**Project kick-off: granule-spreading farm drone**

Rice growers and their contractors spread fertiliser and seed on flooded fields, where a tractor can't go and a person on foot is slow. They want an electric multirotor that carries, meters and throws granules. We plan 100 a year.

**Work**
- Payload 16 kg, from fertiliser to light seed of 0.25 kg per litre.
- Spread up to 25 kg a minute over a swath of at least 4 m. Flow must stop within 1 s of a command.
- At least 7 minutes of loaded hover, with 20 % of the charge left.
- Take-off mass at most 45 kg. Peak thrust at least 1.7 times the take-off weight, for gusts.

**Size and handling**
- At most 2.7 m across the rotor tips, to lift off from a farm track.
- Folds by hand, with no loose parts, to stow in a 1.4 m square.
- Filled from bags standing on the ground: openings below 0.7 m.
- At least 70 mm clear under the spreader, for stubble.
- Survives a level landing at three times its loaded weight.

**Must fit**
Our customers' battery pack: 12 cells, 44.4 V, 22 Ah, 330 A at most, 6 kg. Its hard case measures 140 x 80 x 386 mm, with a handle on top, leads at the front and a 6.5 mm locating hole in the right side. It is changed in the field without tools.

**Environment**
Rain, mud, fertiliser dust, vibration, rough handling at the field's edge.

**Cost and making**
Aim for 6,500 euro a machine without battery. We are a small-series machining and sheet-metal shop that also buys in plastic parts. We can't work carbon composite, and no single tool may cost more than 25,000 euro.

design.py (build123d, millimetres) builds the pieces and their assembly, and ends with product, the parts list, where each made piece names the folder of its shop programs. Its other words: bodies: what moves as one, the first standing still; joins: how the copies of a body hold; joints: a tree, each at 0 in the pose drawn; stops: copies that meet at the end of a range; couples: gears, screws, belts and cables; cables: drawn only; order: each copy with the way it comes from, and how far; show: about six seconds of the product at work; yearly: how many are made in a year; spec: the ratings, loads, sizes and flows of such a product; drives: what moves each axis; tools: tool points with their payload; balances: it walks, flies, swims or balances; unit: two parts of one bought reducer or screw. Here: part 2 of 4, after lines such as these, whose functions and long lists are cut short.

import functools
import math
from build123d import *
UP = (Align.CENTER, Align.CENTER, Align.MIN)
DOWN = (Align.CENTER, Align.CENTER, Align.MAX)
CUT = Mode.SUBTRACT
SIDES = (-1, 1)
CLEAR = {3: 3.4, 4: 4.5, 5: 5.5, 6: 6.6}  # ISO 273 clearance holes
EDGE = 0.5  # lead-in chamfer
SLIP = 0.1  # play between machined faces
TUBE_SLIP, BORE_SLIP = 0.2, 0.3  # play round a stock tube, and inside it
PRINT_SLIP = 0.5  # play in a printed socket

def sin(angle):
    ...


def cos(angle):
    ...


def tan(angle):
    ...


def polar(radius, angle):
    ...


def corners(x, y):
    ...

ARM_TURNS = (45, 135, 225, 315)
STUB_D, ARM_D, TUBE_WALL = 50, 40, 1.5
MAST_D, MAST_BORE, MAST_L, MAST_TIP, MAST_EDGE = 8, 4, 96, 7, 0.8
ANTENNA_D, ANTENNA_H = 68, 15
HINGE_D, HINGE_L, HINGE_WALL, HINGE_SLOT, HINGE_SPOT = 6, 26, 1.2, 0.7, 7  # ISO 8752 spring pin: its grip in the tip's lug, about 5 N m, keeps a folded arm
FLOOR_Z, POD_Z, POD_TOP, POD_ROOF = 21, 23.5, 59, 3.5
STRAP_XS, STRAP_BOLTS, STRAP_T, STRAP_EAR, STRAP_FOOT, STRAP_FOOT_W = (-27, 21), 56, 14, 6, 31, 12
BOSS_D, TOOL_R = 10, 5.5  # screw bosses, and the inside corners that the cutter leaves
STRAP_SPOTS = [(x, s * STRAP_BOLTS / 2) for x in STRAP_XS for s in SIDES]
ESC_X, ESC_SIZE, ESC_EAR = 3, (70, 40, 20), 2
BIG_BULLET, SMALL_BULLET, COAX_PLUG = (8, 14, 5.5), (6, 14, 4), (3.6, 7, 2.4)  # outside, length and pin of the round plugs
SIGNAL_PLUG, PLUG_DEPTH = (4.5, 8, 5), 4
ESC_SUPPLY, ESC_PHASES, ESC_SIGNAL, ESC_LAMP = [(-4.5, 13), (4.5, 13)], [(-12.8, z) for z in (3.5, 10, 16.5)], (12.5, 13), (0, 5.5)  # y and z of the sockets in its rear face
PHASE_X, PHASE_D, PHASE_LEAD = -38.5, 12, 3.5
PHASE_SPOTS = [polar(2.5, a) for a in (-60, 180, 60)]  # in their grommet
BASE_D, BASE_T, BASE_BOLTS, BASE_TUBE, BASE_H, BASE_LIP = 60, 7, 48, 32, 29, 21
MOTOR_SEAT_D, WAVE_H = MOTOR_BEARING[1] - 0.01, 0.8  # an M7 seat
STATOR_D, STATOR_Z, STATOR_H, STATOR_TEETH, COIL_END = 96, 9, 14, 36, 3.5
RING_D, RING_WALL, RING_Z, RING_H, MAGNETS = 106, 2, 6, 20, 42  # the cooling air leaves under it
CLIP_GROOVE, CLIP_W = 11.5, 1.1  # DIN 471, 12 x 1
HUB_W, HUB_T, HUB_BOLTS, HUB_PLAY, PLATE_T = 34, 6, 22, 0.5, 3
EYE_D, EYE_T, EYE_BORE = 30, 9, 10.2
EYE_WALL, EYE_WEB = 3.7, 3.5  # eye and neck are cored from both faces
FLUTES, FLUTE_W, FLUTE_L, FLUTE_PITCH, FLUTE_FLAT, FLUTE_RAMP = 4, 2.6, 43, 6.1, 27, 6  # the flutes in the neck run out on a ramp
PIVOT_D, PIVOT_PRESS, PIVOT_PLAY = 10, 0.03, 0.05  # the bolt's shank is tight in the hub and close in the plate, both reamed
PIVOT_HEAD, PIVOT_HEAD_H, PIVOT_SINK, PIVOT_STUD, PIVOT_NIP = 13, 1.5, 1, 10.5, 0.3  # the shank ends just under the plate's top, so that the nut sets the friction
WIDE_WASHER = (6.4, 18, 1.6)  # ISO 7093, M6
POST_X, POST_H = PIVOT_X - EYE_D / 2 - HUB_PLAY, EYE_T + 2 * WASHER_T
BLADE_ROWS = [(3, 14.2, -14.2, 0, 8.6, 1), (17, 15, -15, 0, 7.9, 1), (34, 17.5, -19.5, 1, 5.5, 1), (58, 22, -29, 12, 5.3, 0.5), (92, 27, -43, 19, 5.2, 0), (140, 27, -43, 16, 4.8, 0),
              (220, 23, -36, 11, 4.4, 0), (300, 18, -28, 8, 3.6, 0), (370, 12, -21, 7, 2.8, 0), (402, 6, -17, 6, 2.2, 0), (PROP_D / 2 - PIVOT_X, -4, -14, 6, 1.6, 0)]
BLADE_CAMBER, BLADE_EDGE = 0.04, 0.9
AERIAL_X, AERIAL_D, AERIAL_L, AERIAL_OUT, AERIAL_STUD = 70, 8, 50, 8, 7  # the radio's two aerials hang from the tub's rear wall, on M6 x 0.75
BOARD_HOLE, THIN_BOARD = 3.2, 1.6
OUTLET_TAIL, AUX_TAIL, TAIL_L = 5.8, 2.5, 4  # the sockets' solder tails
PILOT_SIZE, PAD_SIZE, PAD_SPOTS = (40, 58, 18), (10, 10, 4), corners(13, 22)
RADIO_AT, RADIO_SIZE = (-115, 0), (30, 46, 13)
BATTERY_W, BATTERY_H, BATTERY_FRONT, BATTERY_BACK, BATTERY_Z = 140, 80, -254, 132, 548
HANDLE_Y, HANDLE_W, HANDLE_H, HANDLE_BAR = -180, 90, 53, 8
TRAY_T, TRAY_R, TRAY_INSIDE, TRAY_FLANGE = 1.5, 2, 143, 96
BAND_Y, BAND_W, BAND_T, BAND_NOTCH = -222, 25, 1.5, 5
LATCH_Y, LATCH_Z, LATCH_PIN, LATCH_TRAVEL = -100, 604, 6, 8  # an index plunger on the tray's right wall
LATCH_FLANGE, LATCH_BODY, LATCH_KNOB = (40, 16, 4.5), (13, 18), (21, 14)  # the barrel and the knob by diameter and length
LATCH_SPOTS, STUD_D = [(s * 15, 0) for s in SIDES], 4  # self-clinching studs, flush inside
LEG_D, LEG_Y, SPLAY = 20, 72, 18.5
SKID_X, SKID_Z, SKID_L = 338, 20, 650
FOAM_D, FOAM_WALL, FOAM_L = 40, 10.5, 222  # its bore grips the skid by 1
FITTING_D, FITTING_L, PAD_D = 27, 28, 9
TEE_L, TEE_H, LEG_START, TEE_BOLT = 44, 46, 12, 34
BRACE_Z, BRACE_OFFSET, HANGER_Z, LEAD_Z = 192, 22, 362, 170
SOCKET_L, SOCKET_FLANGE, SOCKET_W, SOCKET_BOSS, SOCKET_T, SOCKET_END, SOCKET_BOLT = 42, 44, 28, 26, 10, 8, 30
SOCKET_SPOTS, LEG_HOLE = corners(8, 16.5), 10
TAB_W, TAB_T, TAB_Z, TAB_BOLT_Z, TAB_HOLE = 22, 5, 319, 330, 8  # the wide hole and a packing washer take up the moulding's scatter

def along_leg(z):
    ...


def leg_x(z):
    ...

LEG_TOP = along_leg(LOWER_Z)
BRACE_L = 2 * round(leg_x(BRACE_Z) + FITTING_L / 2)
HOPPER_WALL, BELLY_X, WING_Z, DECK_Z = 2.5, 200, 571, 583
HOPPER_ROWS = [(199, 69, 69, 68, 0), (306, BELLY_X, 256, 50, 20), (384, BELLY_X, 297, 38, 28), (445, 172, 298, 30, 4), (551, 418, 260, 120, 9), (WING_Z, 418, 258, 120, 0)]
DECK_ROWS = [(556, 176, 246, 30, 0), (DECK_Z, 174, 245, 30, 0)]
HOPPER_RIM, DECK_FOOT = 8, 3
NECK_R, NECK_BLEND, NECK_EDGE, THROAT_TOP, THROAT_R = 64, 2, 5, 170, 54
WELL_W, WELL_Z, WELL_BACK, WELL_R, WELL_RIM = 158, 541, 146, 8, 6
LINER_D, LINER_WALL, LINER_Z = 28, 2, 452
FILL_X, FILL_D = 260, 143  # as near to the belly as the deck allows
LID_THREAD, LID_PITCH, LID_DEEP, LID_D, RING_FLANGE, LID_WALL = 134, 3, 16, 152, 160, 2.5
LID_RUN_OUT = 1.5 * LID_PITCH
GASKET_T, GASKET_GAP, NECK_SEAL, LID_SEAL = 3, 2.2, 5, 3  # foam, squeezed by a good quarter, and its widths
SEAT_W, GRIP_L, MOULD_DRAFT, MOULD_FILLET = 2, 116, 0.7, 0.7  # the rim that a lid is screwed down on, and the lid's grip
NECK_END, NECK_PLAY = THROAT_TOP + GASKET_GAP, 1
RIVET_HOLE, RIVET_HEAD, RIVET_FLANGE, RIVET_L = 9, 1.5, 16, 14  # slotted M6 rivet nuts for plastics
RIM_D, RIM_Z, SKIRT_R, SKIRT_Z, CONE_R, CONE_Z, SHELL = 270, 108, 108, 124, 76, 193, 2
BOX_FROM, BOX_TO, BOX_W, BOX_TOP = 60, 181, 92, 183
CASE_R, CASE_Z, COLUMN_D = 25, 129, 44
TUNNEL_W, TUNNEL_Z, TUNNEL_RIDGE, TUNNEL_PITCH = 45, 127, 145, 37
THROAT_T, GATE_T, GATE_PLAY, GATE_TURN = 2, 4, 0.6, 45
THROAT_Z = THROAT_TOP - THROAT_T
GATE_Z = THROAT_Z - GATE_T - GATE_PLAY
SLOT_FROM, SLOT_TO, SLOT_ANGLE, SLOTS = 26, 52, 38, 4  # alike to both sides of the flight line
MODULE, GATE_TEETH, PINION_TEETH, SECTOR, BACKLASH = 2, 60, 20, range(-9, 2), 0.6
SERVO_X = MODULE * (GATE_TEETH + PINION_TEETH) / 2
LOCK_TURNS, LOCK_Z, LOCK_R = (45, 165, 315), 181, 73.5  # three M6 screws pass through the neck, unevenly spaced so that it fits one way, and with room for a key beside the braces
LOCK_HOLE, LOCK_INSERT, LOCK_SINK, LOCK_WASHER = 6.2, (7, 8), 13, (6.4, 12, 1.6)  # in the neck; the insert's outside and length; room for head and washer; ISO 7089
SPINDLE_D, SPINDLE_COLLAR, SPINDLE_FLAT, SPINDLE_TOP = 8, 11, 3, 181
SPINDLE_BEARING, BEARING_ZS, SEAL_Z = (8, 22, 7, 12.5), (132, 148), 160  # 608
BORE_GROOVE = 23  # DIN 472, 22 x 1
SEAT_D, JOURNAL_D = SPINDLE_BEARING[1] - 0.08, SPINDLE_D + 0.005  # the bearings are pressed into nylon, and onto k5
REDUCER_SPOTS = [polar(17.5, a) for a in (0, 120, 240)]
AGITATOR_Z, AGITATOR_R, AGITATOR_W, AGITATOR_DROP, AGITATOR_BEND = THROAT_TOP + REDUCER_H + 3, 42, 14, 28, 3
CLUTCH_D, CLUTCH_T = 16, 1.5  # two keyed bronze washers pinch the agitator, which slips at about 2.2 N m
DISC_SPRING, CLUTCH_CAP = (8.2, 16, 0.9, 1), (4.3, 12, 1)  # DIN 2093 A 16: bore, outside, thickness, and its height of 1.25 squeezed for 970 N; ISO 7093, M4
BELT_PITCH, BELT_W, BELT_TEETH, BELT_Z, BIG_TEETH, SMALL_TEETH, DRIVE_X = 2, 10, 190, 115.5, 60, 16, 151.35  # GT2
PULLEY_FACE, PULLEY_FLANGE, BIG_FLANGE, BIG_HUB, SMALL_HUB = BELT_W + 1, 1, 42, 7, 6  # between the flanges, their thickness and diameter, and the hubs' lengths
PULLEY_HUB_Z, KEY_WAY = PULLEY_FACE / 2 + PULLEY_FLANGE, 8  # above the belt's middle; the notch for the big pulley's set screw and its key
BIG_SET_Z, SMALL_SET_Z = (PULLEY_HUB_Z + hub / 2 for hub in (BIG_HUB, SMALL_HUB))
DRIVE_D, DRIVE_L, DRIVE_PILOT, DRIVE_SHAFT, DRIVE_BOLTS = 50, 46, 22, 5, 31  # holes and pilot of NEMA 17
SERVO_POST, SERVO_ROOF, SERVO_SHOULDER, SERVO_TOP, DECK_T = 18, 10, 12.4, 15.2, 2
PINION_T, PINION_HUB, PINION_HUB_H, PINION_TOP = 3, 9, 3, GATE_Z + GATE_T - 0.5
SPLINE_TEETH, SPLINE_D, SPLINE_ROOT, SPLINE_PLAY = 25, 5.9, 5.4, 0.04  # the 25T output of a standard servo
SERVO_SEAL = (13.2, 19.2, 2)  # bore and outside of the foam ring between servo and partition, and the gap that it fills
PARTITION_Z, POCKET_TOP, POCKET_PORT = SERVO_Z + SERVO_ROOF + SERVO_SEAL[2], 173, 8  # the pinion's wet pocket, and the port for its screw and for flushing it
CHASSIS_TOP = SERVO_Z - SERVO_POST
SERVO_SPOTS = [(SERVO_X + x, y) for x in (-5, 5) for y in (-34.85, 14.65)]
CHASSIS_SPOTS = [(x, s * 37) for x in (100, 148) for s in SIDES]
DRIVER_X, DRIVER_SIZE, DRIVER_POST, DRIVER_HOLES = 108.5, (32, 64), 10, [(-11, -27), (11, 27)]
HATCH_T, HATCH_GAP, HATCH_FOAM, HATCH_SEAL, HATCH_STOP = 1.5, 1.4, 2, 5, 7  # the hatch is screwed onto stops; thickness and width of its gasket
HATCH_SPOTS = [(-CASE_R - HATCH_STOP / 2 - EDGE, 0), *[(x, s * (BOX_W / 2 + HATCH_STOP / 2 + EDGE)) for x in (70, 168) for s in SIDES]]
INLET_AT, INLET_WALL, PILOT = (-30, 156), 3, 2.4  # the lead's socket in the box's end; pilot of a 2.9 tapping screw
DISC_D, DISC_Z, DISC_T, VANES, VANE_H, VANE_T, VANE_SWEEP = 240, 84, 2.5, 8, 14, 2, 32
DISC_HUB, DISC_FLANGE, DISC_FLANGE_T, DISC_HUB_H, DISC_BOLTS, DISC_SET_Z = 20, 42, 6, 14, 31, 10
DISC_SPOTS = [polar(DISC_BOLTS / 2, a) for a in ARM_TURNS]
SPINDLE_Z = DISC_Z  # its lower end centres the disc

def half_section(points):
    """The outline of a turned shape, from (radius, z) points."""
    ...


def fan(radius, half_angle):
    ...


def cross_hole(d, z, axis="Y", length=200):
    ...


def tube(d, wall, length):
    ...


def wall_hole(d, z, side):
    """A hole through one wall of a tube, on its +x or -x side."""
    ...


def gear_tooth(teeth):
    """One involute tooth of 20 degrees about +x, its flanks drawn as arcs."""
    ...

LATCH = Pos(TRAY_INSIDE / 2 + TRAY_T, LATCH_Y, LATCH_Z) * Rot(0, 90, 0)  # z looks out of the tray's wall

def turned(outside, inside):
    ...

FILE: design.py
PIVOT_SHANK = HUB_T - PIVOT_SINK + POST_H + PLATE_T - PIVOT_NIP


def pivot_profile():
    """From the stud's end down; z = 0 is the face of the head that bears on the hub."""
    seat, shank, stud, head = (PIVOT_D + PIVOT_PRESS) / 2, (PIVOT_D - PIVOT_PLAY) / 2, 3, PIVOT_HEAD / 2
    top, hub = PIVOT_SHANK + PIVOT_STUD, HUB_T - PIVOT_SINK
    return [(stud - 0.7, top), (stud, top - 0.7), (stud, PIVOT_SHANK), (shank - 0.3, PIVOT_SHANK), (shank, PIVOT_SHANK - 0.3), (shank, hub), (seat, hub - EDGE), (seat, 0),
            (head, 0), (head, -PIVOT_HEAD_H)], [(0, top), (0, -PIVOT_HEAD_H)]


def make_pivot_bolt():
    """Its plain shank carries the blade's pull of 3.5 kN in both hub and plate, at 80 MPa; the M6 stud only takes the lock nut."""
    with BuildPart() as bolt:
        turned(*pivot_profile())
    return bolt.part


def camber_point(row, s):
    """The point of a blade section's middle line at the share s of its chord."""
    x, lead, trail, pitch = row[:4]
    y = lead + (trail - lead) * s
    return Vector(x, y, y * tan(pitch) + (lead - trail) * 4 * BLADE_CAMBER * s * (1 - s) * min(pitch / 6, 1))


def aerofoil(row):
    shares, (thickness, oval) = (1, 0.93, 0.8, 0.6, 0.4, 0.22, 0.1, 0.03), row[4:]
    swell = lambda s: oval * math.sqrt(1 - (2 * s - 1) ** 4) + 2.6 * (1 - oval) * math.sqrt(s) * (1 - s)
    half = lambda s: Vector(0, 0, (BLADE_EDGE + (thickness - BLADE_EDGE) * swell(s)) / 2)
    points = [*(camber_point(row, s) + half(s) for s in shares), camber_point(row, 0), *(camber_point(row, s) - half(s) for s in shares[::-1])]
    steps = [*(-math.sqrt(s) for s in shares), 0, *(math.sqrt(s) for s in shares[::-1])]
    return Face(Wire([Edge.make_spline(points, parameters=steps), Edge.make_line(points[-1], points[0])]))


@functools.cache
def make_ccw_blade():
    """The neck leaves the eye at nearly its full thickness, and flows from an oval into the aerofoil. The two blades of a rotor are paired by weighing."""
    with BuildPart() as blade:
        with BuildSketch():
            Circle(EYE_D / 2)
        extrude(amount=EYE_T / 2, both=True, taper=MOULD_DRAFT)
        loft([aerofoil(row) for row in BLADE_ROWS])
        for s in SIDES:
            with BuildPart(mode=CUT):
                with BuildSketch(Plane.XY.offset(s * EYE_WEB / 2)):
                    Circle(EYE_D / 2 - EYE_WALL)
                    with GridLocations(0, FLUTE_PITCH, 1, FLUTES):
                        Rectangle(FLUTE_L, FLUTE_W, align=(Align.MIN, Align.CENTER))
                    Circle(EYE_BORE / 2 + EYE_WALL, mode=CUT)
                extrude(amount=EYE_T / 2, dir=(0, 0, s))
                split(bisect_by=Plane((FLUTE_FLAT, 0, s * EYE_WEB / 2), z_dir=(-sin(FLUTE_RAMP), 0, s * cos(FLUTE_RAMP))))
        Hole(EYE_BORE / 2)
    return blade.part


def make_cw_blade():
    with BuildPart() as blade:
        add(mirror(make_ccw_blade(), Plane.XZ, mode=Mode.PRIVATE))
    return blade.part


# ---- Landing gear. Fitted, a leg's +x points outward.

SOCKET_SEAT = Rot(0, SPLAY, 0)  # the face that lies under the lower plate


def socket_flange():
    with BuildSketch(Plane.XY.offset(-SOCKET_T)) as flange:
        RectangleRounded(SOCKET_W, SOCKET_FLANGE, 4)
    return flange.sketch


def socket_boss():
    with BuildSketch(Plane.XY.offset(-SOCKET_L)) as boss:
        RectangleRounded(SOCKET_BOSS, SOCKET_BOSS, 8)
    return boss.sketch


def make_leg_socket():
    """About the leg's axis; the origin is where that meets the plate."""
    with BuildPart() as socket:
        extrude(socket_flange(), amount=2 * SOCKET_T)
        extrude(socket_boss(), amount=SOCKET_L - SOCKET_T)
        split(bisect_by=Plane(SOCKET_SEAT), keep=Keep.BOTTOM)
        with Locations((0, 0, -SOCKET_END)):
            Cylinder((LEG_D + TUBE_SLIP) / 2, SOCKET_L, align=DOWN, mode=CUT)
        with Locations((0, 0, -SOCKET_L)):
            Cone((LEG_D + TUBE_SLIP) / 2 + EDGE, (LEG_D + TUBE_SLIP) / 2, EDGE, align=UP, mode=CUT)
        Hole(LEG_HOLE / 2)
        cross_hole(CLEAR[4], -SOCKET_BOLT)
        with Locations(SOCKET_SEAT):
            with Locations(*SOCKET_SPOTS):
                Hole(2, 2 * SOCKET_T)  # M4
    return socket.part


LEG_BOLTS = (TEE_BOLT, along_leg(HANGER_Z), LEG_TOP - SOCKET_BOLT)
LEG_L = LEG_TOP - SOCKET_END - LEG_START


def make_front_leg():
    with BuildPart() as leg:
        tube(LEG_D, TUBE_WALL, LEG_L)
        for s in (*LEG_BOLTS, along_leg(BRACE_Z)):
            cross_hole(CLEAR[4], s - LEG_START)
        wall_hole(LEG_HOLE, along_leg(LEAD_Z) - LEG_START, -1)  # the spreader's lead comes out here
    return leg.part


def make_rear_leg():
    with BuildPart() as leg:
        tube(LEG_D, TUBE_WALL, LEG_L)
        for s in (*LEG_BOLTS, along_leg(BRACE_Z)):
            cross_hole(CLEAR[4], s - LEG_START)
    return leg.part


def make_skid():
    with BuildPart() as skid:
        tube(LEG_D, TUBE_WALL, SKID_L)
        for s in SIDES:
            cross_hole(CLEAR[4], SKID_L / 2 + s * LEG_Y, "X")
    return skid.part


def make_brace():
    with BuildPart() as brace:
        tube(LEG_D, TUBE_WALL, BRACE_L)
        for s in SIDES:
            cross_hole(CLEAR[4], BRACE_L / 2 + s * leg_x(BRACE_Z))
    return brace.part


def make_skid_sleeve():
    with BuildPart() as sleeve:
        tube(FOAM_D, FOAM_WALL, FOAM_L)
    return sleeve.part


def fitting_bore(length):
    """A printed socket for a 20 tube, centred on each current location, with a lead-in at both ends."""
    r = (LEG_D + PRINT_SLIP) / 2
    Cylinder(r, 2 * length, mode=CUT)
    for s in SIDES:
        with Locations(Rot(90 + 90 * s, 0, 0) * Pos(0, 0, length / 2 - 1)):
            Cone(r, r + 1, 1, align=UP, mode=CUT)


def make_skid_tee():
    with BuildPart() as tee:
        Cylinder(FITTING_D / 2, TEE_L, rotation=(90, 0, 0))
        Cylinder(FITTING_D / 2 - 0.5, TEE_H, align=UP)
        Cylinder(PAD_D / 2, FITTING_D + 1, rotation=(0, 90, 0))  # flat seats for the bolts
        with Locations((0, 0, TEE_BOLT)):
            Cylinder(PAD_D / 2, FITTING_D + 1, rotation=(90, 0, 0))
        with Locations(Rot(90, 0, 0)):
            fitting_bore(TEE_L)
        r = (LEG_D + PRINT_SLIP) / 2
        revolve(half_section([(0, LEG_START), (r, LEG_START), (r, TEE_H - 1), (r + 1, TEE_H), (0, TEE_H)]), Axis.Z, mode=CUT)
        cross_hole(CLEAR[4], TEE_BOLT)
        cross_hole(CLEAR[4], 0, "X")
    return tee.part


def cross_clamp(side):
    """It carries the brace behind a rear leg or, turned round, the one before the opposite front leg; the origin is on the leg's axis."""
    rings = Rot(0, -side * SPLAY, 0), Pos(0, BRACE_OFFSET, 0) * Rot(0, 90, 0)
    with BuildPart() as clamp:
        with Locations(*rings):
            Cylinder(FITTING_D / 2, FITTING_L)
        with Locations((0, BRACE_OFFSET / 2, 0)):
            Cylinder(PAD_D / 2, BRACE_OFFSET + FITTING_D + 1, rotation=(90, 0, 0))
            Cylinder(LEG_D / 2, BRACE_OFFSET, rotation=(90, 0, 0))
        with Locations(*rings):
            fitting_bore(FITTING_L)
        cross_hole(CLEAR[4], 0)
    return clamp.part


def make_left_cross_clamp():
    return cross_clamp(-1)


def make_right_cross_clamp():
    return cross_clamp(1)


def make_hopper_hanger():
    """A collar on the leg with a tab down the hopper's side; the origin is on the leg's axis."""
    face = BELLY_X + RIVET_HEAD + WIDE_WASHER[2] - leg_x(HANGER_Z)
    with BuildPart() as hanger:
        with Locations(Rot(0, -SPLAY, 0)):
            Cylinder(FITTING_D / 2 + 2, FITTING_L)
        with BuildSketch(Plane.XZ):  # web
            Polygon((face, -18), (face + TAB_T, -18), (-4, -12), (-10, 9), (face, 9), align=None)
        extrude(amount=TAB_W / 2 - 2, both=True)
        with BuildSketch(Plane.YZ.offset(face)) as tab:
            with Locations((0, 9)):
                Rectangle(TAB_W, HANGER_Z + 9 - TAB_Z, align=(Align.CENTER, Align.MAX))
            fillet(tab.vertices().group_by(Axis.Y)[0], 8)
        extrude(amount=TAB_T)
        with Locations(Rot(0, -SPLAY, 0)):
            fitting_bore(FITTING_L)
        for s in SIDES:  # flat seats for the bolt
            with Locations(Pos(0, s * (FITTING_D + 1) / 2, 0) * Rot(-90 * s, 0, 0)):
                Cylinder(PAD_D / 2 + 2, 4, align=UP, mode=CUT)
        cross_hole(CLEAR[4], 0)
        cross_hole(TAB_HOLE, TAB_BOLT_Z - HANGER_Z, "X")
    return hanger.part


# ---- Hopper

def inset_rows(rows, wall):
    """The rows of the face that lies wall inside the given one."""
    reach = lambda row, angle: (row[1] - row[3]) * cos(angle) + (row[2] - row[3]) * sin(angle) + row[3]
    across = lambda slope: wall * math.hypot(1, slope)
    out = []
    for k, row in enumerate(rows):
        runs = [(a, b) for a, b in ((rows[max(k - 1, 0)], row), (row, rows[min(k + 1, len(rows) - 1)])) if a is not b]
        slopes = [[(reach(b, angle) - reach(a, angle)) / (b[0] - a[0]) for a, b in (runs[0], runs[-1])] for angle in (0, 45, 90)]
        below, above = slopes[0]
        rise = (across(below) - across(above)) / (below - above) if below != above else wall * (k == 0)
        dx, corner, dy = (sum(slope * rise - across(slope) for slope in pair) / 2 for pair in slopes)
        x, y, r = row[1] + dx, row[2] + dy, row[3] + ((dx + dy) * cos(45) - corner) / (2 * cos(45) - 1)
        blend = row[4] + wall * math.tan((math.atan(above) - math.atan(below)) / 2)
        out.append((row[0] + rise, x, y, min(r, x - 1, y - 1), blend))
    return out


def mound(rows, wall):
    """A loft through rounded rectangles, blended at each row, with a rounded rim and a flat top."""
    rows = inset_rows(rows, wall)
    top, rim = rows[-1], HOPPER_RIM - wall
    shoulder = (top[0] - HOPPER_RIM, *top[1:4])
    rows[-1], bands, last = shoulder, [], rows[0][:4]
    for before, row, after in zip(rows, rows[1:], rows[2:]):
        start, end = [[p + (q - p) * row[4] / math.dist(row[:2], other[:2]) for p, q in zip(row[:4], other)] for other in (before, after)]
        blend = [[(1 - t) ** 2 * p + 2 * t * (1 - t) * q + t * t * r for p, q, r in zip(start, row, end)] for t in (0, 0.25, 0.5, 0.75, 1)]
        bands += [[last, start], blend]
        last = end
    bands += [[last, shoulder], [(shoulder[0] + rim * sin(a), *(size - rim + rim * cos(a) for size in shoulder[1:])) for a in (0, 20, 40, 60, 80, 90)]]
    with BuildPart() as body:
        for band in bands:
            for z, x, y, r in band:
                with BuildSketch(Plane.XY.offset(z)):
                    RectangleRounded(2 * x, 2 * y, r)
            loft(ruled=len(band) == 2)
    return body.part


def battery_well(grow):
    with BuildPart() as well:
        with Locations((0, WELL_BACK + grow, WELL_Z - grow)):
            Box(WELL_W + 2 * grow, 600, 120, align=(Align.CENTER, Align.MAX, Align.MIN))
        fillet(well.edges(), WELL_R + grow)
    return well.part


@functools.cache
def hopper_body(wall):
    """The hopper as a solid; with a wall, the room inside it."""
    with BuildPart() as body:
        add(mound(HOPPER_ROWS, wall))
        add(mound(DECK_ROWS, wall))
        wings = body.faces().filter_by(Plane.XY).sort_by_distance((FILL_X, 0, WING_Z))[0]
        fillet(wings.inner_wires()[0].edges(), DECK_FOOT + wall)
        with BuildSketch(Plane.XZ) as neck:
            with Locations((0, NECK_END + wall)):
                Rectangle(NECK_R - wall, HOPPER_ROWS[0][0] + 10 - NECK_END, align=(Align.MIN, Align.MIN))
            fillet(neck.vertices().group_by(Axis.X)[-1].sort_by(Axis.Y)[0], NECK_EDGE - wall)
        revolve(axis=Axis.Z)
        fillet(body.edges(Select.NEW), NECK_BLEND + wall)
        add(battery_well(wall), mode=CUT)
        fillet(body.edges(Select.NEW), WELL_RIM - wall)
    return body.part


LEGS = [Pos(s * SKID_X, y, SKID_Z) * Rot(0, 0, 90 - 90 * s) * Rot(0, -SPLAY, 0) for s in SIDES for y in (-LEG_Y, LEG_Y)]  # left front, left rear, right front, right rear
RIVETS = [Pos(s * BELLY_X, y, TAB_BOLT_Z) * Rot(0, s * 90, 0) for s in SIDES for y in (-LEG_Y, LEG_Y)]
LOCKS = [Rot(0, 0, a) * Pos(LOCK_R, 0, LOCK_Z) * Rot(0, 90, 0) for a in LOCK_TURNS]  # under the screws' washers


def make_hopper():
    with BuildPart() as hopper:
        add(hopper_body(0))
        add(hopper_body(HOPPER_WALL), mode=CUT)
        with Locations((0, 0, NECK_END)):
            Hole(THROAT_R, 6)
        with Locations((-FILL_X, 0, WING_Z), (FILL_X, 0, WING_Z)):
            Hole(FILL_D / 2, 6)
        with Locations(*[leg * Pos(0, 0, along_leg(LINER_Z) - 2) for leg in LEGS]):
            Cylinder(LINER_D / 2, 160, align=UP, mode=CUT)
        with Locations(*RIVETS):
            Hole(RIVET_HOLE / 2, 6)
        with Locations(*[lock * Pos(0, 0, NECK_R - LOCK_R) for lock in LOCKS]):
            Hole(LOCK_HOLE / 2, 6)
    return hopper.part


LINER_L = along_leg(DECK_Z + 1) - along_leg(LINER_Z)


def make_leg_liner():
    """It seals a leg's way through the wing. A closed mould has no cores for it"""
    with BuildPart() as liner:
        tube(LINER_D, LINER_WALL, LINER_L + LINER_D)
        split(bisect_by=Plane(Pos(0, 0, LINER_L) * Rot(0, SPLAY, 0)), keep=Keep.BOTTOM)
    return liner.part


def ring_profile():
    bore, mouth, neck, rim = LID_THREAD / 2, LID_THREAD / 2 + EDGE, FILL_D / 2 - SLIP, LID_WALL + GASKET_GAP
    return ([(LID_D / 2, rim), (LID_D / 2, LID_WALL), (RING_FLANGE / 2, LID_WALL), (RING_FLANGE / 2, 0), (neck, 0), (neck, EDGE - LID_DEEP), (neck - EDGE, -LID_DEEP)],
            [(LID_D / 2 - SEAT_W, rim), (LID_D / 2 - SEAT_W, LID_WALL), (mouth, LID_WALL), (mouth, LID_WALL - LID_RUN_OUT), (bore, LID_WALL - LID_RUN_OUT - EDGE), (bore, -LID_DEEP)])


def make_filler_ring():
    with BuildPart() as ring:
        turned(*ring_profile())
    return ring.part


def lid_profile():
    r = LID_THREAD / 2
    skirt = r - LID_WALL - LID_PITCH / 2
    return ([(LID_D / 2 - 0.05, LID_WALL), (LID_D / 2, 0), (r, 0), (r, -LID_DEEP), (0, -LID_DEEP)],
            [(skirt + 0.2, LID_WALL), (skirt - 0.2, LID_WALL - LID_DEEP), (0, LID_WALL - LID_DEEP)])


def make_filler_lid():
    floor = LID_WALL - LID_DEEP
    with BuildPart() as lid:
        turned(*lid_profile())
        with BuildSketch(Plane.XY.offset(floor)):
            SlotOverall(GRIP_L, LID_WALL, rotation=90)  # the grip
        extrude(amount=LID_DEEP - 1, taper=MOULD_DRAFT)
        fillet(lid.edges().filter_by_position(Axis.Z, floor - 0.1, floor + 0.1), MOULD_FILLET)
    return lid.part


def make_lid_gasket():
    with BuildPart() as gasket:
        tube(LID_D - 2 * SEAT_W - 2, LID_SEAL, GASKET_T)
    return gasket.part


def make_neck_gasket():
    """It keeps rain out of the throat, and takes up the play of the lock screws."""
    with BuildPart() as gasket:
        tube(2 * (THROAT_R + NECK_SEAL), NECK_SEAL, GASKET_T)
    return gasket.part


# ---- Spreader

GATE_R, GATE_TIP = MODULE * (GATE_TEETH / 2 - 1.25), MODULE * (GATE_TEETH / 2 + 1)


def pinion_pocket(wall):
    """It is open toward the chute: the pinion goes in that way, and water and fines leave."""
    with BuildSketch(Plane.XY.offset(PARTITION_Z + SHELL - wall)) as pocket:
        SlotCenterPoint((SERVO_X / 2, 0), (SERVO_X, 0), MODULE * (PINION_TEETH + 2) + 2 + 2 * wall)
    return pocket.sketch


def tunnel_section(x, wall):
    """The belt's tunnel under its pitched roof, so far inside its skin."""
    half, ridge = TUNNEL_W / 2 - wall, TUNNEL_RIDGE - wall / cos(TUNNEL_PITCH)
    with BuildSketch(Plane.YZ.offset(x)) as section:
        Polygon((-half, RIM_Z), (half, RIM_Z), (half, ridge - half * tan(TUNNEL_PITCH)), (0, ridge), (-half, ridge - half * tan(TUNNEL_PITCH)), align=None)
    return section.sketch


def make_spreader_housing():
    socket, seat, width, pocket = NECK_R + NECK_PLAY, SEAT_D / 2, SPINDLE_BEARING[2], POCKET_TOP - PARTITION_Z - SHELL
    first, last = SECTOR.start * 360 / GATE_TEETH, SECTOR.stop * 360 / GATE_TEETH + GATE_TURN
    with BuildPart() as housing:
        revolve(half_section([(0, RIM_Z), (SKIRT_R + 5.5, RIM_Z), (SKIRT_R + 5.5, RIM_Z + 3.5), (RIM_D / 2 - SHELL, RIM_Z), (RIM_D / 2, RIM_Z), (RIM_D / 2, RIM_Z + SHELL),
                              (SKIRT_R + 4, RIM_Z + 6), (SKIRT_R, SKIRT_Z), (CONE_R, CONE_Z), (0, CONE_Z)]), Axis.Z)
        with BuildSketch(Plane.XY.offset(RIM_Z)):  # drive box
            with Locations(((BOX_FROM + BOX_TO - 10) / 2, 0)):
                RectangleRounded(BOX_TO - BOX_FROM + 10, BOX_W, 6)
        extrude(amount=BOX_TOP - RIM_Z)
        fillet(housing.faces().filter_by(Plane.XY).filter_by_position(Axis.Z, BOX_TOP - 0.1, BOX_TOP + 0.1).edges().filter_by(lambda e: e.center().X > SKIRT_R), 3)
        with BuildPart(mode=CUT):  # the dry room: the box and the cone's double wall
            with BuildSketch(Plane.XY.offset(RIM_Z)):
                with Locations(((BOX_FROM + BOX_TO - SHELL) / 2, 0)):
                    RectangleRounded(BOX_TO - SHELL - BOX_FROM, BOX_W - 2 * SHELL, 4)
            extrude(amount=BOX_TOP - SHELL - RIM_Z)
            with Locations((0, 0, GATE_Z - SHELL)):
                Cylinder(socket + SHELL + 0.2, BOX_TOP, align=UP, mode=CUT)
            revolve(half_section([(THROAT_R + SHELL, RIM_Z + SHELL), (SKIRT_R + 3, RIM_Z + SHELL), (SKIRT_R - SHELL, SKIRT_Z - 0.5), (CONE_R - 1.3, CONE_Z - SHELL),
                                  (socket + SHELL, CONE_Z - SHELL), (socket + SHELL, GATE_Z - SHELL), (THROAT_R + SHELL, GATE_Z - SHELL)]), Axis.Z)
            extrude(pinion_pocket(SHELL), amount=pocket + 2 * SHELL, mode=CUT)
            with Locations((SERVO_X, 0, POCKET_TOP)):
                Cylinder(POCKET_PORT / 2 + SHELL, CONE_Z, align=UP, mode=CUT)
            with Locations(*LOCKS):
                Cylinder(LOCK_SINK / 2 + SHELL, 40, mode=CUT)
        with Locations(*LOCKS):
            Cylinder(LOCK_INSERT[0] / 2, LOCK_INSERT[1], align=DOWN, mode=CUT)
            Cylinder(CLEAR[6] / 2, 20, align=DOWN, mode=CUT)
            Cylinder(LOCK_SINK / 2, 20, align=UP, mode=CUT)
        for r, z in ((THROAT_R, RIM_Z), (GATE_R + 1.5 * GATE_PLAY, GATE_Z), (socket, THROAT_Z)):  # chute, gate seat, socket for the neck
            with Locations((0, 0, z)):
                Cylinder(r, CONE_Z, align=UP, mode=CUT)
        with Locations((0, 0, CONE_Z)):
            Cone(socket, socket + 1, 1, align=DOWN, mode=CUT)
        with BuildSketch(Plane.XY.offset(GATE_Z)):  # way of the toothed sector; its ends stop the gate
            add(fan(GATE_TIP + 1.5 * GATE_PLAY, (last - first) / 2), rotation=(first + last) / 2)
        extrude(amount=GATE_T + GATE_PLAY + 0.5, mode=CUT)
        extrude(pinion_pocket(0), amount=pocket, mode=CUT)
        with Locations((SERVO_X, 0, PARTITION_Z)):
            Cylinder(PINION_HUB / 2 + 1, SHELL, align=UP, mode=CUT)
            Cylinder(POCKET_PORT / 2, CONE_Z, align=UP, mode=CUT)
        # in the chute: pulley case, bearing column, two spokes, and the belt's tunnel with a blind twin, so that both sides shed granules alike
        revolve(half_section([(0, RIM_Z), (CASE_R, RIM_Z), (CASE_R, CASE_Z), (COLUMN_D / 2, CASE_Z + 6), (COLUMN_D / 2, THROAT_Z), (0, THROAT_Z)]), Axis.Z)
        extrude(tunnel_section(0, 0), amount=THROAT_R + 2.5, both=True)
        extrude(tunnel_section(CASE_R, SHELL), amount=BOX_FROM - CASE_R, mode=CUT)
        extrude(tunnel_section(-THROAT_R, SHELL), amount=THROAT_R - CASE_R, mode=CUT)
        with Locations(*[Rot(0, 0, a) * Pos((THROAT_R + COLUMN_D / 2) / 2, 0, RIM_Z) for a in (90, 270)]):
            Box(THROAT_R - COLUMN_D / 2 + 2, 3, GATE_Z - RIM_Z - 6, align=UP)
        with Locations(*[(x, y, RIM_Z) for x, y in HATCH_SPOTS]):
            Cylinder(HATCH_STOP / 2 + 1.5, 14, align=UP)
            Cylinder(HATCH_STOP / 2, HATCH_GAP, align=DOWN)
            Hole(PILOT / 2, 11)
        with Locations((0, 0, RIM_Z)):
            Cylinder(CASE_R - SHELL, CASE_Z - RIM_Z, align=UP, mode=CUT)
            Box(BOX_FROM + 2, TUNNEL_W - 2 * SHELL, TUNNEL_Z - RIM_Z, align=(Align.MIN, Align.CENTER, Align.MIN), mode=CUT)
            Box(CASE_R + SHELL, KEY_WAY, CASE_Z - RIM_Z, align=(Align.MIN, Align.CENTER, Align.MIN), mode=CUT)
        with Locations((0, 0, CASE_Z)):  # the column is hollow round the lower bearing
            add(make_ring(SEAT_D + 7, COLUMN_D - 2 * SHELL, BEARING_ZS[1] - CASE_Z), mode=CUT)
        groove = BEARING_ZS[0] - CLIP_W
        revolve(half_section([(0, CASE_Z), (seat + EDGE, CASE_Z), (seat, CASE_Z + EDGE), (seat, groove), (BORE_GROOVE / 2, groove), (BORE_GROOVE / 2, BEARING_ZS[0]), (seat, BEARING_ZS[0]),
                              (seat, BEARING_ZS[1] + width), (seat - 2, BEARING_ZS[1] + width), (seat - 2, SEAL_Z), (seat, SEAL_Z), (seat, THROAT_Z - EDGE), (seat + EDGE, THROAT_Z), (0, THROAT_Z)]), Axis.Z, mode=CUT)
        with Locations(*[(x, y, THROAT_Z) for x, y in REDUCER_SPOTS]):
            Hole(PILOT / 2, 11)
        for x, y in CHASSIS_SPOTS:  # ribs that carry the drive plate
            with Locations((x, math.copysign(BOX_W / 2 - 7, y), CHASSIS_TOP)):
                Box(8, 12, 12, align=UP)
                Box(SHELL, 12, BOX_TOP - 1 - CHASSIS_TOP, align=UP)
            with Locations((x, y, CHASSIS_TOP)):
                Hole(PILOT / 2, 10)
        with Locations(Pos(BOX_TO, *INLET_AT) * Rot(0, 90, 0)):
            Cylinder(10, INLET_WALL, align=DOWN)
            Hole((12 + PRINT_SLIP) / 2, 7)  # for the M12 socket
    return housing.part


def gate_slots(turn):
    with BuildSketch() as slot:
        add(fan(SLOT_TO, SLOT_ANGLE / 2))
        Circle(SLOT_FROM, mode=CUT)
        fillet(slot.vertices(), 2)
    with BuildSketch() as slots:
        with PolarLocations(0, SLOTS, start_angle=turn):
            add(slot.sketch)
    return slots.sketch


def make_throat_plate():
    with BuildPart() as plate:
        with BuildSketch():
            Circle(NECK_R)
            Circle(SPINDLE_COLLAR / 2, mode=CUT)
            add(gate_slots(GATE_TURN), mode=CUT)
            with Locations(*REDUCER_SPOTS):
                Circle(CLEAR[3] / 2, mode=CUT)
        extrude(amount=THROAT_T)
    return plate.part


def make_gate():
    with BuildPart() as gate:
        with BuildSketch():
            Circle(GATE_R)
            with Locations(*[Rot(0, 0, (k + 0.5) * 360 / GATE_TEETH) for k in SECTOR]):
                add(gear_tooth(GATE_TEETH))
            Circle(COLUMN_D / 2 + GATE_PLAY / 2, mode=CUT)
            add(gate_slots(0), mode=CUT)
        extrude(amount=GATE_T)
    return gate.part


def spline_points(play=0):
    """Tips and roots of the servo's spline, with play on the diameter."""
    return [polar(((SPLINE_D, SPLINE_ROOT)[k % 2] + play) / 2, 180 * k / SPLINE_TEETH) for k in range(2 * SPLINE_TEETH)]


def pinion_outline():
    with BuildSketch() as outline:
        Circle(MODULE * (PINION_TEETH / 2 - 1.25))
        with PolarLocations(0, PINION_TEETH):
            add(gear_tooth(PINION_TEETH))
    return outline.sketch


def make_gate_pinion():
    """Its hub reaches down through the partition to the servo; z = 0 is the underside of the teeth."""
    with BuildPart() as pinion:
        extrude(pinion_outline(), amount=PINION_T, dir=(0, 0, 1))
        Cylinder(PINION_HUB / 2, PINION_HUB_H, align=DOWN)
        with BuildSketch():
            Polygon(*spline_points(SPLINE_PLAY), align=None)
        extrude(amount=PINION_T + PINION_HUB_H, both=True, mode=CUT)
    return pinion.part


def make_servo_gasket():
    with BuildPart() as gasket:
        tube(SERVO_SEAL[1], (SERVO_SEAL[1] - SERVO_SEAL[0]) / 2, GASKET_T)
    return gasket.part


def spindle_profile():
    r, collar, low, high = SPINDLE_D / 2, SPINDLE_COLLAR / 2, BEARING_ZS[0] + SPINDLE_BEARING[2], BEARING_ZS[1]
    journal, width = JOURNAL_D / 2, SPINDLE_BEARING[2]
    outside = [(r - 0.7, SPINDLE_TOP), (r, SPINDLE_TOP - 2), (r, high + width + 1), (journal, high + width), (journal, high), (collar, high),
               (collar, low), (journal, low), (journal, low - width), (r, low - width - 1), (r, SPINDLE_Z + EDGE), (r - EDGE, SPINDLE_Z)]
    return [(x, z - SPINDLE_Z) for x, z in outside], [(0, SPINDLE_TOP - SPINDLE_Z), (0, 0)]


SPINDLE_FLATS = [(DISC_Z + DISC_T + DISC_SET_Z - 4, 8), (BELT_Z + BIG_SET_Z - 5, 8), (THROAT_TOP, 12)]  # start and length: for the hub, the pulley and the reducer


def make_spindle():
    with BuildPart() as spindle:
        turned(*spindle_profile())
        for z, length in SPINDLE_FLATS:
            with Locations((SPINDLE_FLAT, 0, z - SPINDLE_Z)):
                Box(2, SPINDLE_D, length, align=(Align.MIN, Align.CENTER, Align.MIN), mode=CUT)
    return spindle.part


def disc_hub_profile():
    r, flange, bore = DISC_HUB / 2, DISC_FLANGE / 2, SPINDLE_D / 2 + 0.015
    return ([(r - EDGE, DISC_HUB_H), (r, DISC_HUB_H - EDGE), (r, DISC_FLANGE_T), (flange - EDGE, DISC_FLANGE_T), (flange, DISC_FLANGE_T - EDGE), (flange, 0)],
            [(bore + EDGE, DISC_HUB_H), (bore, DISC_HUB_H - EDGE), (bore, 0)])


def make_disc_hub():
    with BuildPart() as hub:
        turned(*disc_hub_profile())
        with Locations(*DISC_SPOTS):
            Hole(2)  # M4
        wall_hole(4, DISC_SET_Z, 1)  # M4 set screw
    return hub.part

def make_disc():
    inner, outer = DISC_FLANGE / 2 + 5, DISC_D / 2 - 3
    spine = [polar(inner, 0), polar((inner + outer) / 2, -0.4 * VANE_SWEEP), polar(outer, -VANE_SWEEP)]
    with BuildPart() as disc:
        Cylinder(DISC_D / 2, DISC_T, align=UP)
        with BuildSketch(Plane.XY.offset(DISC_T)):
            with PolarLocations(0, VANES):
                SlotArc(Edge.make_three_point_arc(*spine), VANE_T)
        extrude(amount=VANE_H, dir=(0, 0, 1))
        fillet([edge for root in disc.faces().filter_by(Plane.XY).sort_by(Axis.Z)[1].inner_wires() for edge in root.edges()], VANE_T / 2)
        Hole(SPINDLE_D / 2 + SLIP)
        with Locations(*DISC_SPOTS):
            Hole(CLEAR[4] / 2)
    return disc.part


def make_agitator():
    """A strip with both ends bent down to sweep the throat; z = 0 is its underside."""
    t, r = THROAT_T, AGITATOR_R
    with BuildPart() as agitator:
        with BuildSketch(Plane.XZ) as side:
            Polygon((0, 0), (r, 0), (r, -AGITATOR_DROP), (r + t, -AGITATOR_DROP), (r + t, t), (0, t), align=None)
            for x, z, radius in ((r + t, t, AGITATOR_BEND + t), (r, 0, AGITATOR_BEND)):
                fillet(side.vertices().sort_by_distance((x, z, 0))[0], radius)
            mirror(about=Plane.YZ)
        extrude(amount=AGITATOR_W / 2, both=True)
        Hole(SPINDLE_D / 2 + SLIP)
    return agitator.part


def make_clutch_washer():
    with BuildPart() as washer:
        with BuildSketch():
            Circle(CLUTCH_D / 2)
            add(d_section(SLIP), mode=CUT)
        extrude(amount=CLUTCH_T)
    return washer.part


def d_section(play):
    """An 8 shaft with its flat."""
    with BuildSketch() as shape:
        Circle(SPINDLE_D / 2 + play)
        with Locations((SPINDLE_FLAT + play, 0)):
            Rectangle(2, SPINDLE_D, align=(Align.MIN, Align.CENTER), mode=CUT)
    return shape.sketch


DRIVE_SPOTS = [(DRIVE_X + x, y) for x, y in corners(DRIVE_BOLTS / 2, DRIVE_BOLTS / 2)]
DRIVER_SPOTS = [(DRIVER_X + x, y) for x, y in DRIVER_HOLES]


def make_drive_plate():
    with BuildPart() as plate:
        with BuildSketch():
            with Locations(((BOX_FROM + BOX_TO) / 2 + 1, 0)):
                RectangleRounded(BOX_TO - BOX_FROM - 10, BOX_W - 2 * SHELL - 2, 4)
            with Locations((SERVO_X, -10.1)):
                RectangleRounded(21, 41, 1, mode=CUT)  # the servo's case
            with Locations((DRIVE_X, 0)):
                SlotCenterToCenter(3, DRIVE_PILOT + 0.4, mode=CUT)  # the motor slides to tension the belt
            with Locations(*DRIVE_SPOTS):
                SlotCenterToCenter(3, CLEAR[3], mode=CUT)
            with Locations(*CHASSIS_SPOTS, *DRIVER_SPOTS, *SERVO_SPOTS):
                Circle(CLEAR[3] / 2, mode=CUT)
        extrude(amount=DECK_T)
    return plate.part


def hatch_outline():
    with BuildSketch() as outline:
        Circle(CASE_R)
        Rectangle(BOX_FROM, TUNNEL_W, align=(Align.MIN, Align.CENTER))
        with Locations(((BOX_FROM - SHELL + BOX_TO) / 2, 0)):
            RectangleRounded(BOX_TO - BOX_FROM + SHELL, BOX_W, 6)
    return outline.sketch


def make_drive_hatch():
    with BuildPart() as hatch:
        with BuildSketch():
            add(hatch_outline())
            with Locations(*HATCH_SPOTS):
                Circle(HATCH_STOP / 2 + 2.5)
                Circle(CLEAR[3] / 2, mode=CUT)
            Circle(SPINDLE_D / 2 + 0.8, mode=CUT)
        extrude(amount=HATCH_T)
    return hatch.part


def make_hatch_gasket():
    with BuildPart() as gasket:
        with BuildSketch():
            add(hatch_outline())
            offset(amount=-HATCH_SEAL, mode=CUT)
            Circle(BIG_FLANGE / 2 + 1, mode=CUT)  # clear of the big pulley
        extrude(amount=HATCH_FOAM)
    return gasket.part


def make_spreader_board():
    with BuildPart() as board:
        Box(*DRIVER_SIZE, THIN_BOARD, align=UP)
        with Locations(*DRIVER_HOLES):
            Hole(BOARD_HOLE / 2)
    return board.part


# ---- Bought pieces

def socket_hole(across, depth):
    with BuildPart() as hole:
        with BuildSketch():
            RegularPolygon(across / 2, 6, major_radius=False)
        extrude(amount=-depth)
    return hole.part


def headed_screw(d, length, head, key):
    """head: the (radius, z) points of its side, from the bearing face up."""
    lead, top = 0.12 * d, head[-1][1]
    with BuildPart() as screw:
        revolve(half_section([(0, -length), (d / 2 - lead, -length), (d / 2, lead - length), (d / 2, 0), *head, (0, top)]), Axis.Z)
        with Locations((0, 0, top)):
            add(socket_hole(key, 0.55 * top), mode=CUT)
    return screw.part


@functools.cache
def make_cap_screw(d, length):
    r, key = {3: (2.75, 2.5), 4: (3.5, 3), 5: (4.25, 4), 6: (5, 5)}[d]  # ISO 4762
    return headed_screw(d, length, [(r, 0), (r, 0.9 * d), (r - 0.1 * d, d)], key)


@functools.cache
def make_button_screw(d, length):
    r, top, key = {4: (3.8, 2.2, 2.5), 6: (5.25, 3.3, 4)}[d]  # ISO 7380
    return headed_screw(d, length, [(r, 0), (r, 0.16 * top), (0.84 * r, 0.55 * top), (0.47 * r, top)], key)


def make_hexagon_screw(d, length, across, height):
    with BuildPart() as screw:
        Cylinder(d / 2, length, align=DOWN)
        chamfer(screw.edges().sort_by(Axis.Z)[0], 0.1 * d)
        with BuildSketch():
            RegularPolygon(across / 2, 6, major_radius=False)
        extrude(amount=height)
    return screw.part


@functools.cache
def make_tapping_screw(d, length):
    r, top = 0.95 * d, 0.83 * d
    with BuildPart() as screw:
        revolve(half_section([(0, -length), (0.1 * d, -length), (d / 2, 0.8 * d - length), (d / 2, 0), (r, 0), (r, 0.6 * top), (0.65 * r, top), (0, top)]), Axis.Z)
        with Locations((0, 0, top), Pos(0, 0, top) * Rot(0, 0, 90)):
            Box(d, d / 5, top / 2, align=DOWN, mode=CUT)
    return screw.part


@functools.cache
def make_set_screw(d, length):
    with BuildPart() as screw:
        Cylinder(d / 2, length, align=DOWN)
        chamfer(screw.edges().sort_by(Axis.Z)[0], 0.12 * d)
        add(socket_hole(d / 2, d / 2), mode=CUT)
    return screw.part


@functools.cache
def make_hexagon(d, across, height, collar=0):
    """A nut, with its nylon collar if it has one."""
    with BuildPart() as nut:
        with BuildSketch():
            RegularPolygon(across / 2, 6, major_radius=False)
        extrude(amount=height)
        if collar:
            Cylinder(0.47 * across, height + collar, align=UP)
        Hole(d / 2)
    return nut.part


STANDOFF_FLATS, STANDOFF_DEPTH = {3: 5.5, 4: 7}, 10


@functools.cache
def make_standoff(d, length):
    across, depth = STANDOFF_FLATS[d], min(length / 2, STANDOFF_DEPTH)
    with BuildPart() as standoff:
        Cylinder(0.59 * across, length, align=UP)
        chamfer(standoff.edges().filter_by(GeomType.CIRCLE), 0.08 * across)
        with BuildSketch():
            RegularPolygon(across / 2, 6, major_radius=False, rotation=30)
        extrude(amount=length, mode=Mode.INTERSECT)
        with Locations((0, 0, 0), (0, 0, length - depth)):
            Cylinder(d / 2, depth, align=UP, mode=CUT)
    return standoff.part


@functools.cache
def make_ring(bore, d, height):
    """A washer, spacer, insert or bearing ring, standing on z = 0."""
    with BuildPart() as ring:
        tube(d, (d - bore) / 2, height)
    return ring.part


@functools.cache
def make_dowel(d, length):
    with BuildPart() as pin:
        Cylinder(d / 2, length, align=UP)
        chamfer(pin.edges().filter_by(GeomType.CIRCLE), d / 10)
    return pin.part


@functools.cache
def make_revolved(*points):
    with BuildPart() as piece:
        revolve(half_section(points), Axis.Z)
    return piece.part


def make_spring_pin():
    with BuildPart() as pin:
        Cylinder(HINGE_D / 2, HINGE_L)
        chamfer(pin.edges().filter_by(GeomType.CIRCLE), HINGE_WALL / 2)
        Hole(HINGE_D / 2 - HINGE_WALL)
        Box(HINGE_D, HINGE_SLOT, HINGE_L, align=(Align.MIN, Align.CENTER, Align.CENTER), mode=CUT)
    return pin.part


def make_o_ring(bore, cord):
    with BuildPart() as ring:
        Torus((bore + cord) / 2, cord / 2)
    return ring.part


def make_disc_spring():
    """As it sits, with its outer edge on z = 0."""
    bore, d, t, height = DISC_SPRING
    return make_revolved((d / 2, 0), (d / 2, t), (bore / 2, height), (bore / 2, height - t))


def make_v_ring():
    """VA-8, unstretched; its lip is drawn a little into the hatch that it runs on."""
    return make_revolved((3.8, 0), (6, 0), (6, 2.3), (4.9, 2.6), (7.2, 4.6), (6.9, 5.05), (3.8, 3))


def make_insert():
    d, length = LOCK_INSERT
    return make_revolved((3, 0), (d / 2, 0), (d / 2, -length), (3, -length))


def make_stud(d, length):
    return make_revolved((0, 0), (d / 2, 0), (d / 2, length - 0.12 * d), (0.38 * d, length), (0, length))


def make_clinch_nut():
    return make_revolved((2, -0.9), (2.7, -0.9), (2.7, 0), (3.95, 0), (3.95, 2), (2, 2))


def make_rivet_nut():
    r, flange = (RIVET_HOLE - SLIP) / 2, RIVET_FLANGE / 2
    return make_revolved((3.3, RIVET_HEAD), (flange, RIVET_HEAD), (flange, 0), (r, 0), (r, -RIVET_L), (3, -RIVET_L), (3, -RIVET_L / 2), (3.3, -RIVET_L / 2))


def make_grommet(d, bore, grip, lip=3):
    """A flange outside the wall and a tapered lip behind it; the wall's outer face is z = 0."""
    r = d / 2
    return make_revolved((bore / 2, 1.5), (r + 1.4, 1.5), (r + 2, 0.9), (r + 2, 0), (r, 0), (r, -grip), (r + 0.6, -grip), (r - 0.5, -grip - lip), (bore / 2, -grip - lip))


def make_phase_grommet():
    """Each lead has a hole of its own, so that rain through the motor's vents stays out of the pod."""
    with BuildPart() as grommet:
        add(make_grommet(PHASE_D, 0, POD_ROOF, 1.5))
        with Locations(*PHASE_SPOTS):
            Hole(PHASE_LEAD / 2)
    return grommet.part


def make_tube_plug():
    ribs = [p for z in (-2.4, -4.8, -7.2, -9.6) for p in ((7.3, z + 0.9), (8.7, z + 0.9), (8.7, z), (7.3, z))]
    return make_revolved((0, 3), (8.8, 3), (10, 1.8), (10, 0), (7.3, 0), *ribs, (7.3, -11), (6.1, -11), (6.1, 0), (0, 0))


def make_shaft_seal():
    return make_revolved((10.5, 0), (11, 0.7), (11, 6.3), (10.5, 7), (9.1, 7), (9.1, 2), (6.1, 2), (6.1, 6.6), (5.6, 6.6), (4, 5), (5.4, 2), (5.5, 0))


def make_wave_washer():
    wave = (WAVE_H - 0.2) / 2
    rim = lambda r: Edge.make_spline([(*polar(r, a), wave + wave * cos(3 * a)) for a in range(0, 360, 10)], periodic=True)
    with BuildPart() as washer:
        extrude(Face.make_surface_from_curves(rim(6.1), rim(9)), amount=0.2, dir=(0, 0, 1))
    return washer.part


def make_circlip(groove, width, lug):
    """A shaft clip stands out from its groove by width; a bore clip, with a negative width, stands in."""
    r = groove / 2
    with BuildPart() as clip:
        with BuildSketch():
            Circle(max(r, r + width))
            Circle(min(r, r + width), mode=CUT)
            with Locations(*[polar(r + lug / 2, -90 + s * 26) for s in SIDES]):
                Circle(abs(lug) / 2 - 0.05)
                Circle(0.8, mode=CUT)
            Rectangle(3.3, groove, align=(Align.CENTER, Align.MAX), mode=CUT)
        extrude(amount=1)
    return clip.part


def make_stator_core():
    r = STATOR_D / 2
    with BuildPart() as core:
        with BuildSketch(Plane.XY.offset(STATOR_Z)):
            Circle(r - 13)
            Circle(r - 17, mode=CUT)
            Circle(BASE_TUBE / 2 + 3)
            with PolarLocations(BASE_TUBE / 2, 6):
                Rectangle(r - 15 - BASE_TUBE / 2, 3, align=(Align.MIN, Align.CENTER))  # spokes
            Circle(BASE_TUBE / 2, mode=CUT)
            with PolarLocations(r - 0.2, STATOR_TEETH):
                Rectangle(14, 3, align=(Align.MAX, Align.CENTER))
                Rectangle(1.5, 6.4, align=(Align.MAX, Align.CENTER))
        extrude(amount=STATOR_H)
    return core.part


def make_stator_winding():
    r = STATOR_D / 2
    with BuildPart() as coil:
        with BuildSketch(Plane.YZ):
            RectangleRounded(5.8, STATOR_H + 2 * COIL_END, 2)
            Rectangle(3, STATOR_H, mode=CUT)
        extrude(amount=10)
    with BuildPart() as winding:
        with Locations((0, 0, STATOR_Z - COIL_END)):
            tube(2 * (r - 11), 4.5, 3)  # the ring that joins the phases
        with Locations((0, 0, STATOR_Z + STATOR_H / 2)):
            with PolarLocations(r - 12, STATOR_TEETH):
                add(coil.part)
    return winding.part


def make_magnet_ring():
    with BuildPart() as ring:
        with Locations((0, 0, RING_Z)):
            tube(RING_D, RING_WALL, RING_H)
        with Locations((0, 0, STATOR_Z)):
            with PolarLocations(STATOR_D / 2 + 0.4, MAGNETS):
                Box(3, 6.2, STATOR_H, align=(Align.MIN, Align.CENTER, Align.MIN))
    return ring.part


def make_case(size):
    """A small module's case."""
    with BuildPart() as case:
        Box(*size, align=UP)
        fillet(case.edges().filter_by(Axis.Z), min(size[:2]) / 10)
        chamfer(case.edges().group_by(Axis.Z)[-1], size[2] / 20)
    return case.part


def make_round_plug(d, length, pin):
    """It stands on its socket's face, with its pin below z = 0."""
    return make_revolved((0, -PLUG_DEPTH), (pin / 2, -PLUG_DEPTH), (pin / 2, 0), (d / 2, 0), (d / 2, length - 1), (d / 2 - 0.5, length), (0, length))


@functools.cache
def make_signal_plug():
    with BuildPart() as plug:
        extrude(keyed(*SIGNAL_PLUG[:2]), amount=SIGNAL_PLUG[2])
        extrude(keyed(SIGNAL_PLUG[0] - 1, SIGNAL_PLUG[1] - 1), amount=-PLUG_DEPTH)
    return plug.part


def sockets(plug, places):
    with Locations(*places):
        add(plug, mode=CUT)


# The sockets of the three modules, each in its own coordinates, with z looking out
ESC_BACK = ESC_X - ESC_SIZE[0] / 2
SUPPLY_SOCKETS, PHASE_SOCKETS = ([Pos(ESC_BACK, y, z) * Rot(0, -90, 0) for y, z in spots] for spots in (ESC_SUPPLY, ESC_PHASES))
ESC_SOCKETS = [Pos(ESC_BACK, *spot) * Rot(0, -90, 0) * Rot(0, 0, turn) for spot, turn in ((ESC_SIGNAL, 90), (ESC_LAMP, 0))]
THROTTLE_SOCKETS = [Rot(0, 0, turn) * Pos(15, -4, PILOT_SIZE[2]) for turn in ARM_TURNS]
ANTENNA_SOCKETS = [Rot(0, 0, turn) * Pos(15, 5, PILOT_SIZE[2]) for turn in ARM_TURNS[2:]]
SERVICE_SOCKETS = [Pos(x, y, PILOT_SIZE[2] / 2) * Rot(0, 0, turn) * Rot(0, 90, 0) for x, y, turn in ((-10, PILOT_SIZE[1] / 2, 90), (-PILOT_SIZE[0] / 2, 0, 180), (PILOT_SIZE[0] / 2, 0, 0))]  # supply, radio, spreader
AERIAL_SOCKETS = [Pos(RADIO_SIZE[0] / 2, y, 5) * Rot(0, 90, 0) for y in (12, -12)]


def make_flight_controller():
    with BuildPart() as controller:
        add(make_case(PILOT_SIZE))
        sockets(make_signal_plug(), THROTTLE_SOCKETS + SERVICE_SOCKETS)
        sockets(make_round_plug(*COAX_PLUG), ANTENNA_SOCKETS)
    return controller.part


def make_radio_receiver():
    with BuildPart() as receiver:
        add(make_case(RADIO_SIZE))
        sockets(make_round_plug(*COAX_PLUG), AERIAL_SOCKETS)
    return receiver.part


def make_radio_aerial():
    with BuildPart() as aerial:
        Cylinder(3, AERIAL_STUD, align=DOWN)
        Cylinder(AERIAL_D / 2 + 1, 2 * AERIAL_OUT - 2, align=UP)
        with Locations(Pos(0, 0, AERIAL_OUT) * Rot(-90, 0, 0)):
            Cylinder(AERIAL_D / 2, AERIAL_L, align=UP)
        fillet(aerial.faces().sort_by(Axis.Y)[-1].edges(), 3)
    return aerial.part


def make_motor_controller():
    with BuildPart() as controller:
        with Locations((ESC_X, 0)):
            add(make_case(ESC_SIZE))
        with BuildSketch():
            with Locations(*[(x, 0) for x in STRAP_XS]):
                SlotCenterToCenter(STRAP_BOLTS, BOSS_D, rotation=90)
            with Locations(*STRAP_SPOTS):
                Circle(CLEAR[4] / 2, mode=CUT)
        extrude(amount=ESC_EAR)
        sockets(make_round_plug(*BIG_BULLET), SUPPLY_SOCKETS)
        sockets(make_round_plug(*SMALL_BULLET), PHASE_SOCKETS)
        sockets(make_signal_plug(), ESC_SOCKETS)
    return controller.part


def keyed(width, length):
    """The section of an XT plug: two corners are cut off, so that it fits one way."""
    with BuildSketch() as outline:
        Rectangle(width, length)
        chamfer(outline.vertices().group_by(Axis.Y)[0], width / 4)
    return outline.sketch


def make_xt_socket(size):
    with BuildPart() as socket:
        extrude(keyed(*size[:2]), amount=size[2] - 5)
        extrude(keyed(size[0] - 2, size[1] - 2), amount=size[2])
    return socket.part


def make_board_socket(size, pitch, tail):
    with BuildPart() as socket:
        add(make_xt_socket(size))
        with GridLocations(0, pitch, 1, 2):
            Cylinder(tail / 2, TAIL_L, align=DOWN)
    return socket.part


def make_xt_plug(size, beyond):
    """It stands on its socket's origin."""
    with BuildPart() as plug:
        with BuildSketch(Plane.XY.offset(size[2] - 5)):
            add(keyed(*size[:2]))
        extrude(amount=beyond + 5)
        extrude(keyed(size[0] - 2, size[1] - 2), amount=size[2], mode=CUT)
    return plug.part


def make_antenna():
    r = ANTENNA_D / 2
    with BuildPart() as antenna:
        with BuildSketch(Plane.XZ):
            with BuildLine():
                Polyline((0, ANTENNA_H), (0, MAST_TIP), (MAST_D / 2, MAST_TIP), (MAST_D / 2, 0), (r - 3, 0), (r, 3), (r, 5))
                EllipticalCenterArc((0, 5), r, ANTENNA_H - 5, start_angle=0, arc_size=90)
            make_face()
        revolve(axis=Axis.Z)
        sockets(make_round_plug(*COAX_PLUG), [Pos(0, 0, MAST_TIP) * Rot(180, 0, 0)])  # the plug swivels here, so its lead stays still as the antenna is screwed on
    return antenna.part


def make_battery():
    with BuildPart() as battery:
        with Locations((0, BATTERY_FRONT)):
            Box(BATTERY_W, BATTERY_BACK - BATTERY_FRONT, BATTERY_H, align=(Align.CENTER, Align.MIN, Align.MIN))
        fillet(battery.edges(), 5)
        with BuildSketch(Plane.XZ.offset(-HANDLE_Y)) as handle:
            with Locations((0, BATTERY_H)):
                Trapezoid(HANDLE_W + 12, HANDLE_H, 84, align=(Align.CENTER, Align.MIN))
            fillet(handle.vertices().group_by(Axis.Y)[-1], HANDLE_BAR)
            for z, h in ((0, 17), (17 + HANDLE_BAR, HANDLE_H - 17 - 2 * HANDLE_BAR)):
                with Locations((0, BATTERY_H + z + h / 2)):
                    RectangleRounded(HANDLE_W - 2 * HANDLE_BAR, h, 3, mode=CUT)
        extrude(amount=HANDLE_BAR / 2, both=True)
        with Locations(*[(0, BAND_Y + s * (BAND_W / 2 + 2.5), BATTERY_H) for s in SIDES]):
            Box(BATTERY_W - 40, 4, 2, align=UP)  # ribs that keep the strap
        with Locations(Pos(0, 0, -BATTERY_Z) * LATCH):
            Hole((LATCH_PIN + PRINT_SLIP) / 2, TRAY_T + LATCH_TRAVEL + 2)  # for the latch
    return battery.part


def make_latch_body():
    with BuildPart() as body:
        with BuildSketch():
            SlotOverall(*LATCH_FLANGE[:2])
        extrude(amount=LATCH_FLANGE[2])
        Cylinder(LATCH_BODY[0] / 2, LATCH_BODY[1], align=UP)
        Hole((LATCH_PIN + SLIP) / 2)
        with Locations(*LATCH_SPOTS):
            Hole(CLEAR[STUD_D] / 2)
    return body.part


def make_latch_pin():
    """With its knob, and drawn shut."""
    r, knob, tip, low, top = LATCH_PIN / 2, LATCH_KNOB[0] / 2, -TRAY_T - LATCH_TRAVEL, LATCH_BODY[1], LATCH_BODY[1] + LATCH_KNOB[1]
    return make_revolved((0, tip), (r - 0.8, tip), (r, tip + 0.8), (r, low), (knob - 2, low), (knob, low + 3), (knob, top - EDGE), (knob - EDGE, top), (0, top))


def make_battery_strap():
    with BuildPart() as strap:
        with BuildSketch(Plane.XZ) as loop:
            with Locations((0, -TRAY_T - BAND_T)):
                Rectangle(BATTERY_W + 2 * BAND_T, BATTERY_H + TRAY_T + 2 * BAND_T, align=(Align.CENTER, Align.MIN))
            fillet(loop.vertices().group_by(Axis.Y)[-1], 5 + BAND_T)
            with BuildSketch(mode=CUT) as inside:
                with Locations((0, -TRAY_T)):
                    Rectangle(BATTERY_W, BATTERY_H + TRAY_T, align=(Align.CENTER, Align.MIN))
                fillet(inside.vertices().group_by(Axis.Y)[-1], 5)
        extrude(amount=BAND_W / 2, both=True)
    return strap.part


def make_servo_case():
    """Standard size; the ears' underside is z = 0, the output's axis z."""
    with BuildPart() as case:
        with Locations((-10.1, 0, -26.7)):
            add(make_case((40.4, 20, 26.7 + SERVO_ROOF)))
        with BuildSketch():
            with Locations((-10.1, 0)):
                RectangleRounded(54.5, 20, 1.6)
                with GridLocations(49.5, 10, 2, 2):
                    Circle(2.2, mode=CUT)
        extrude(amount=2.5)
        Cylinder(6.5, 11.6, align=UP)
        with Locations((0, 0, 11.6)):
            Hole(3.15, 2)
    return case.part
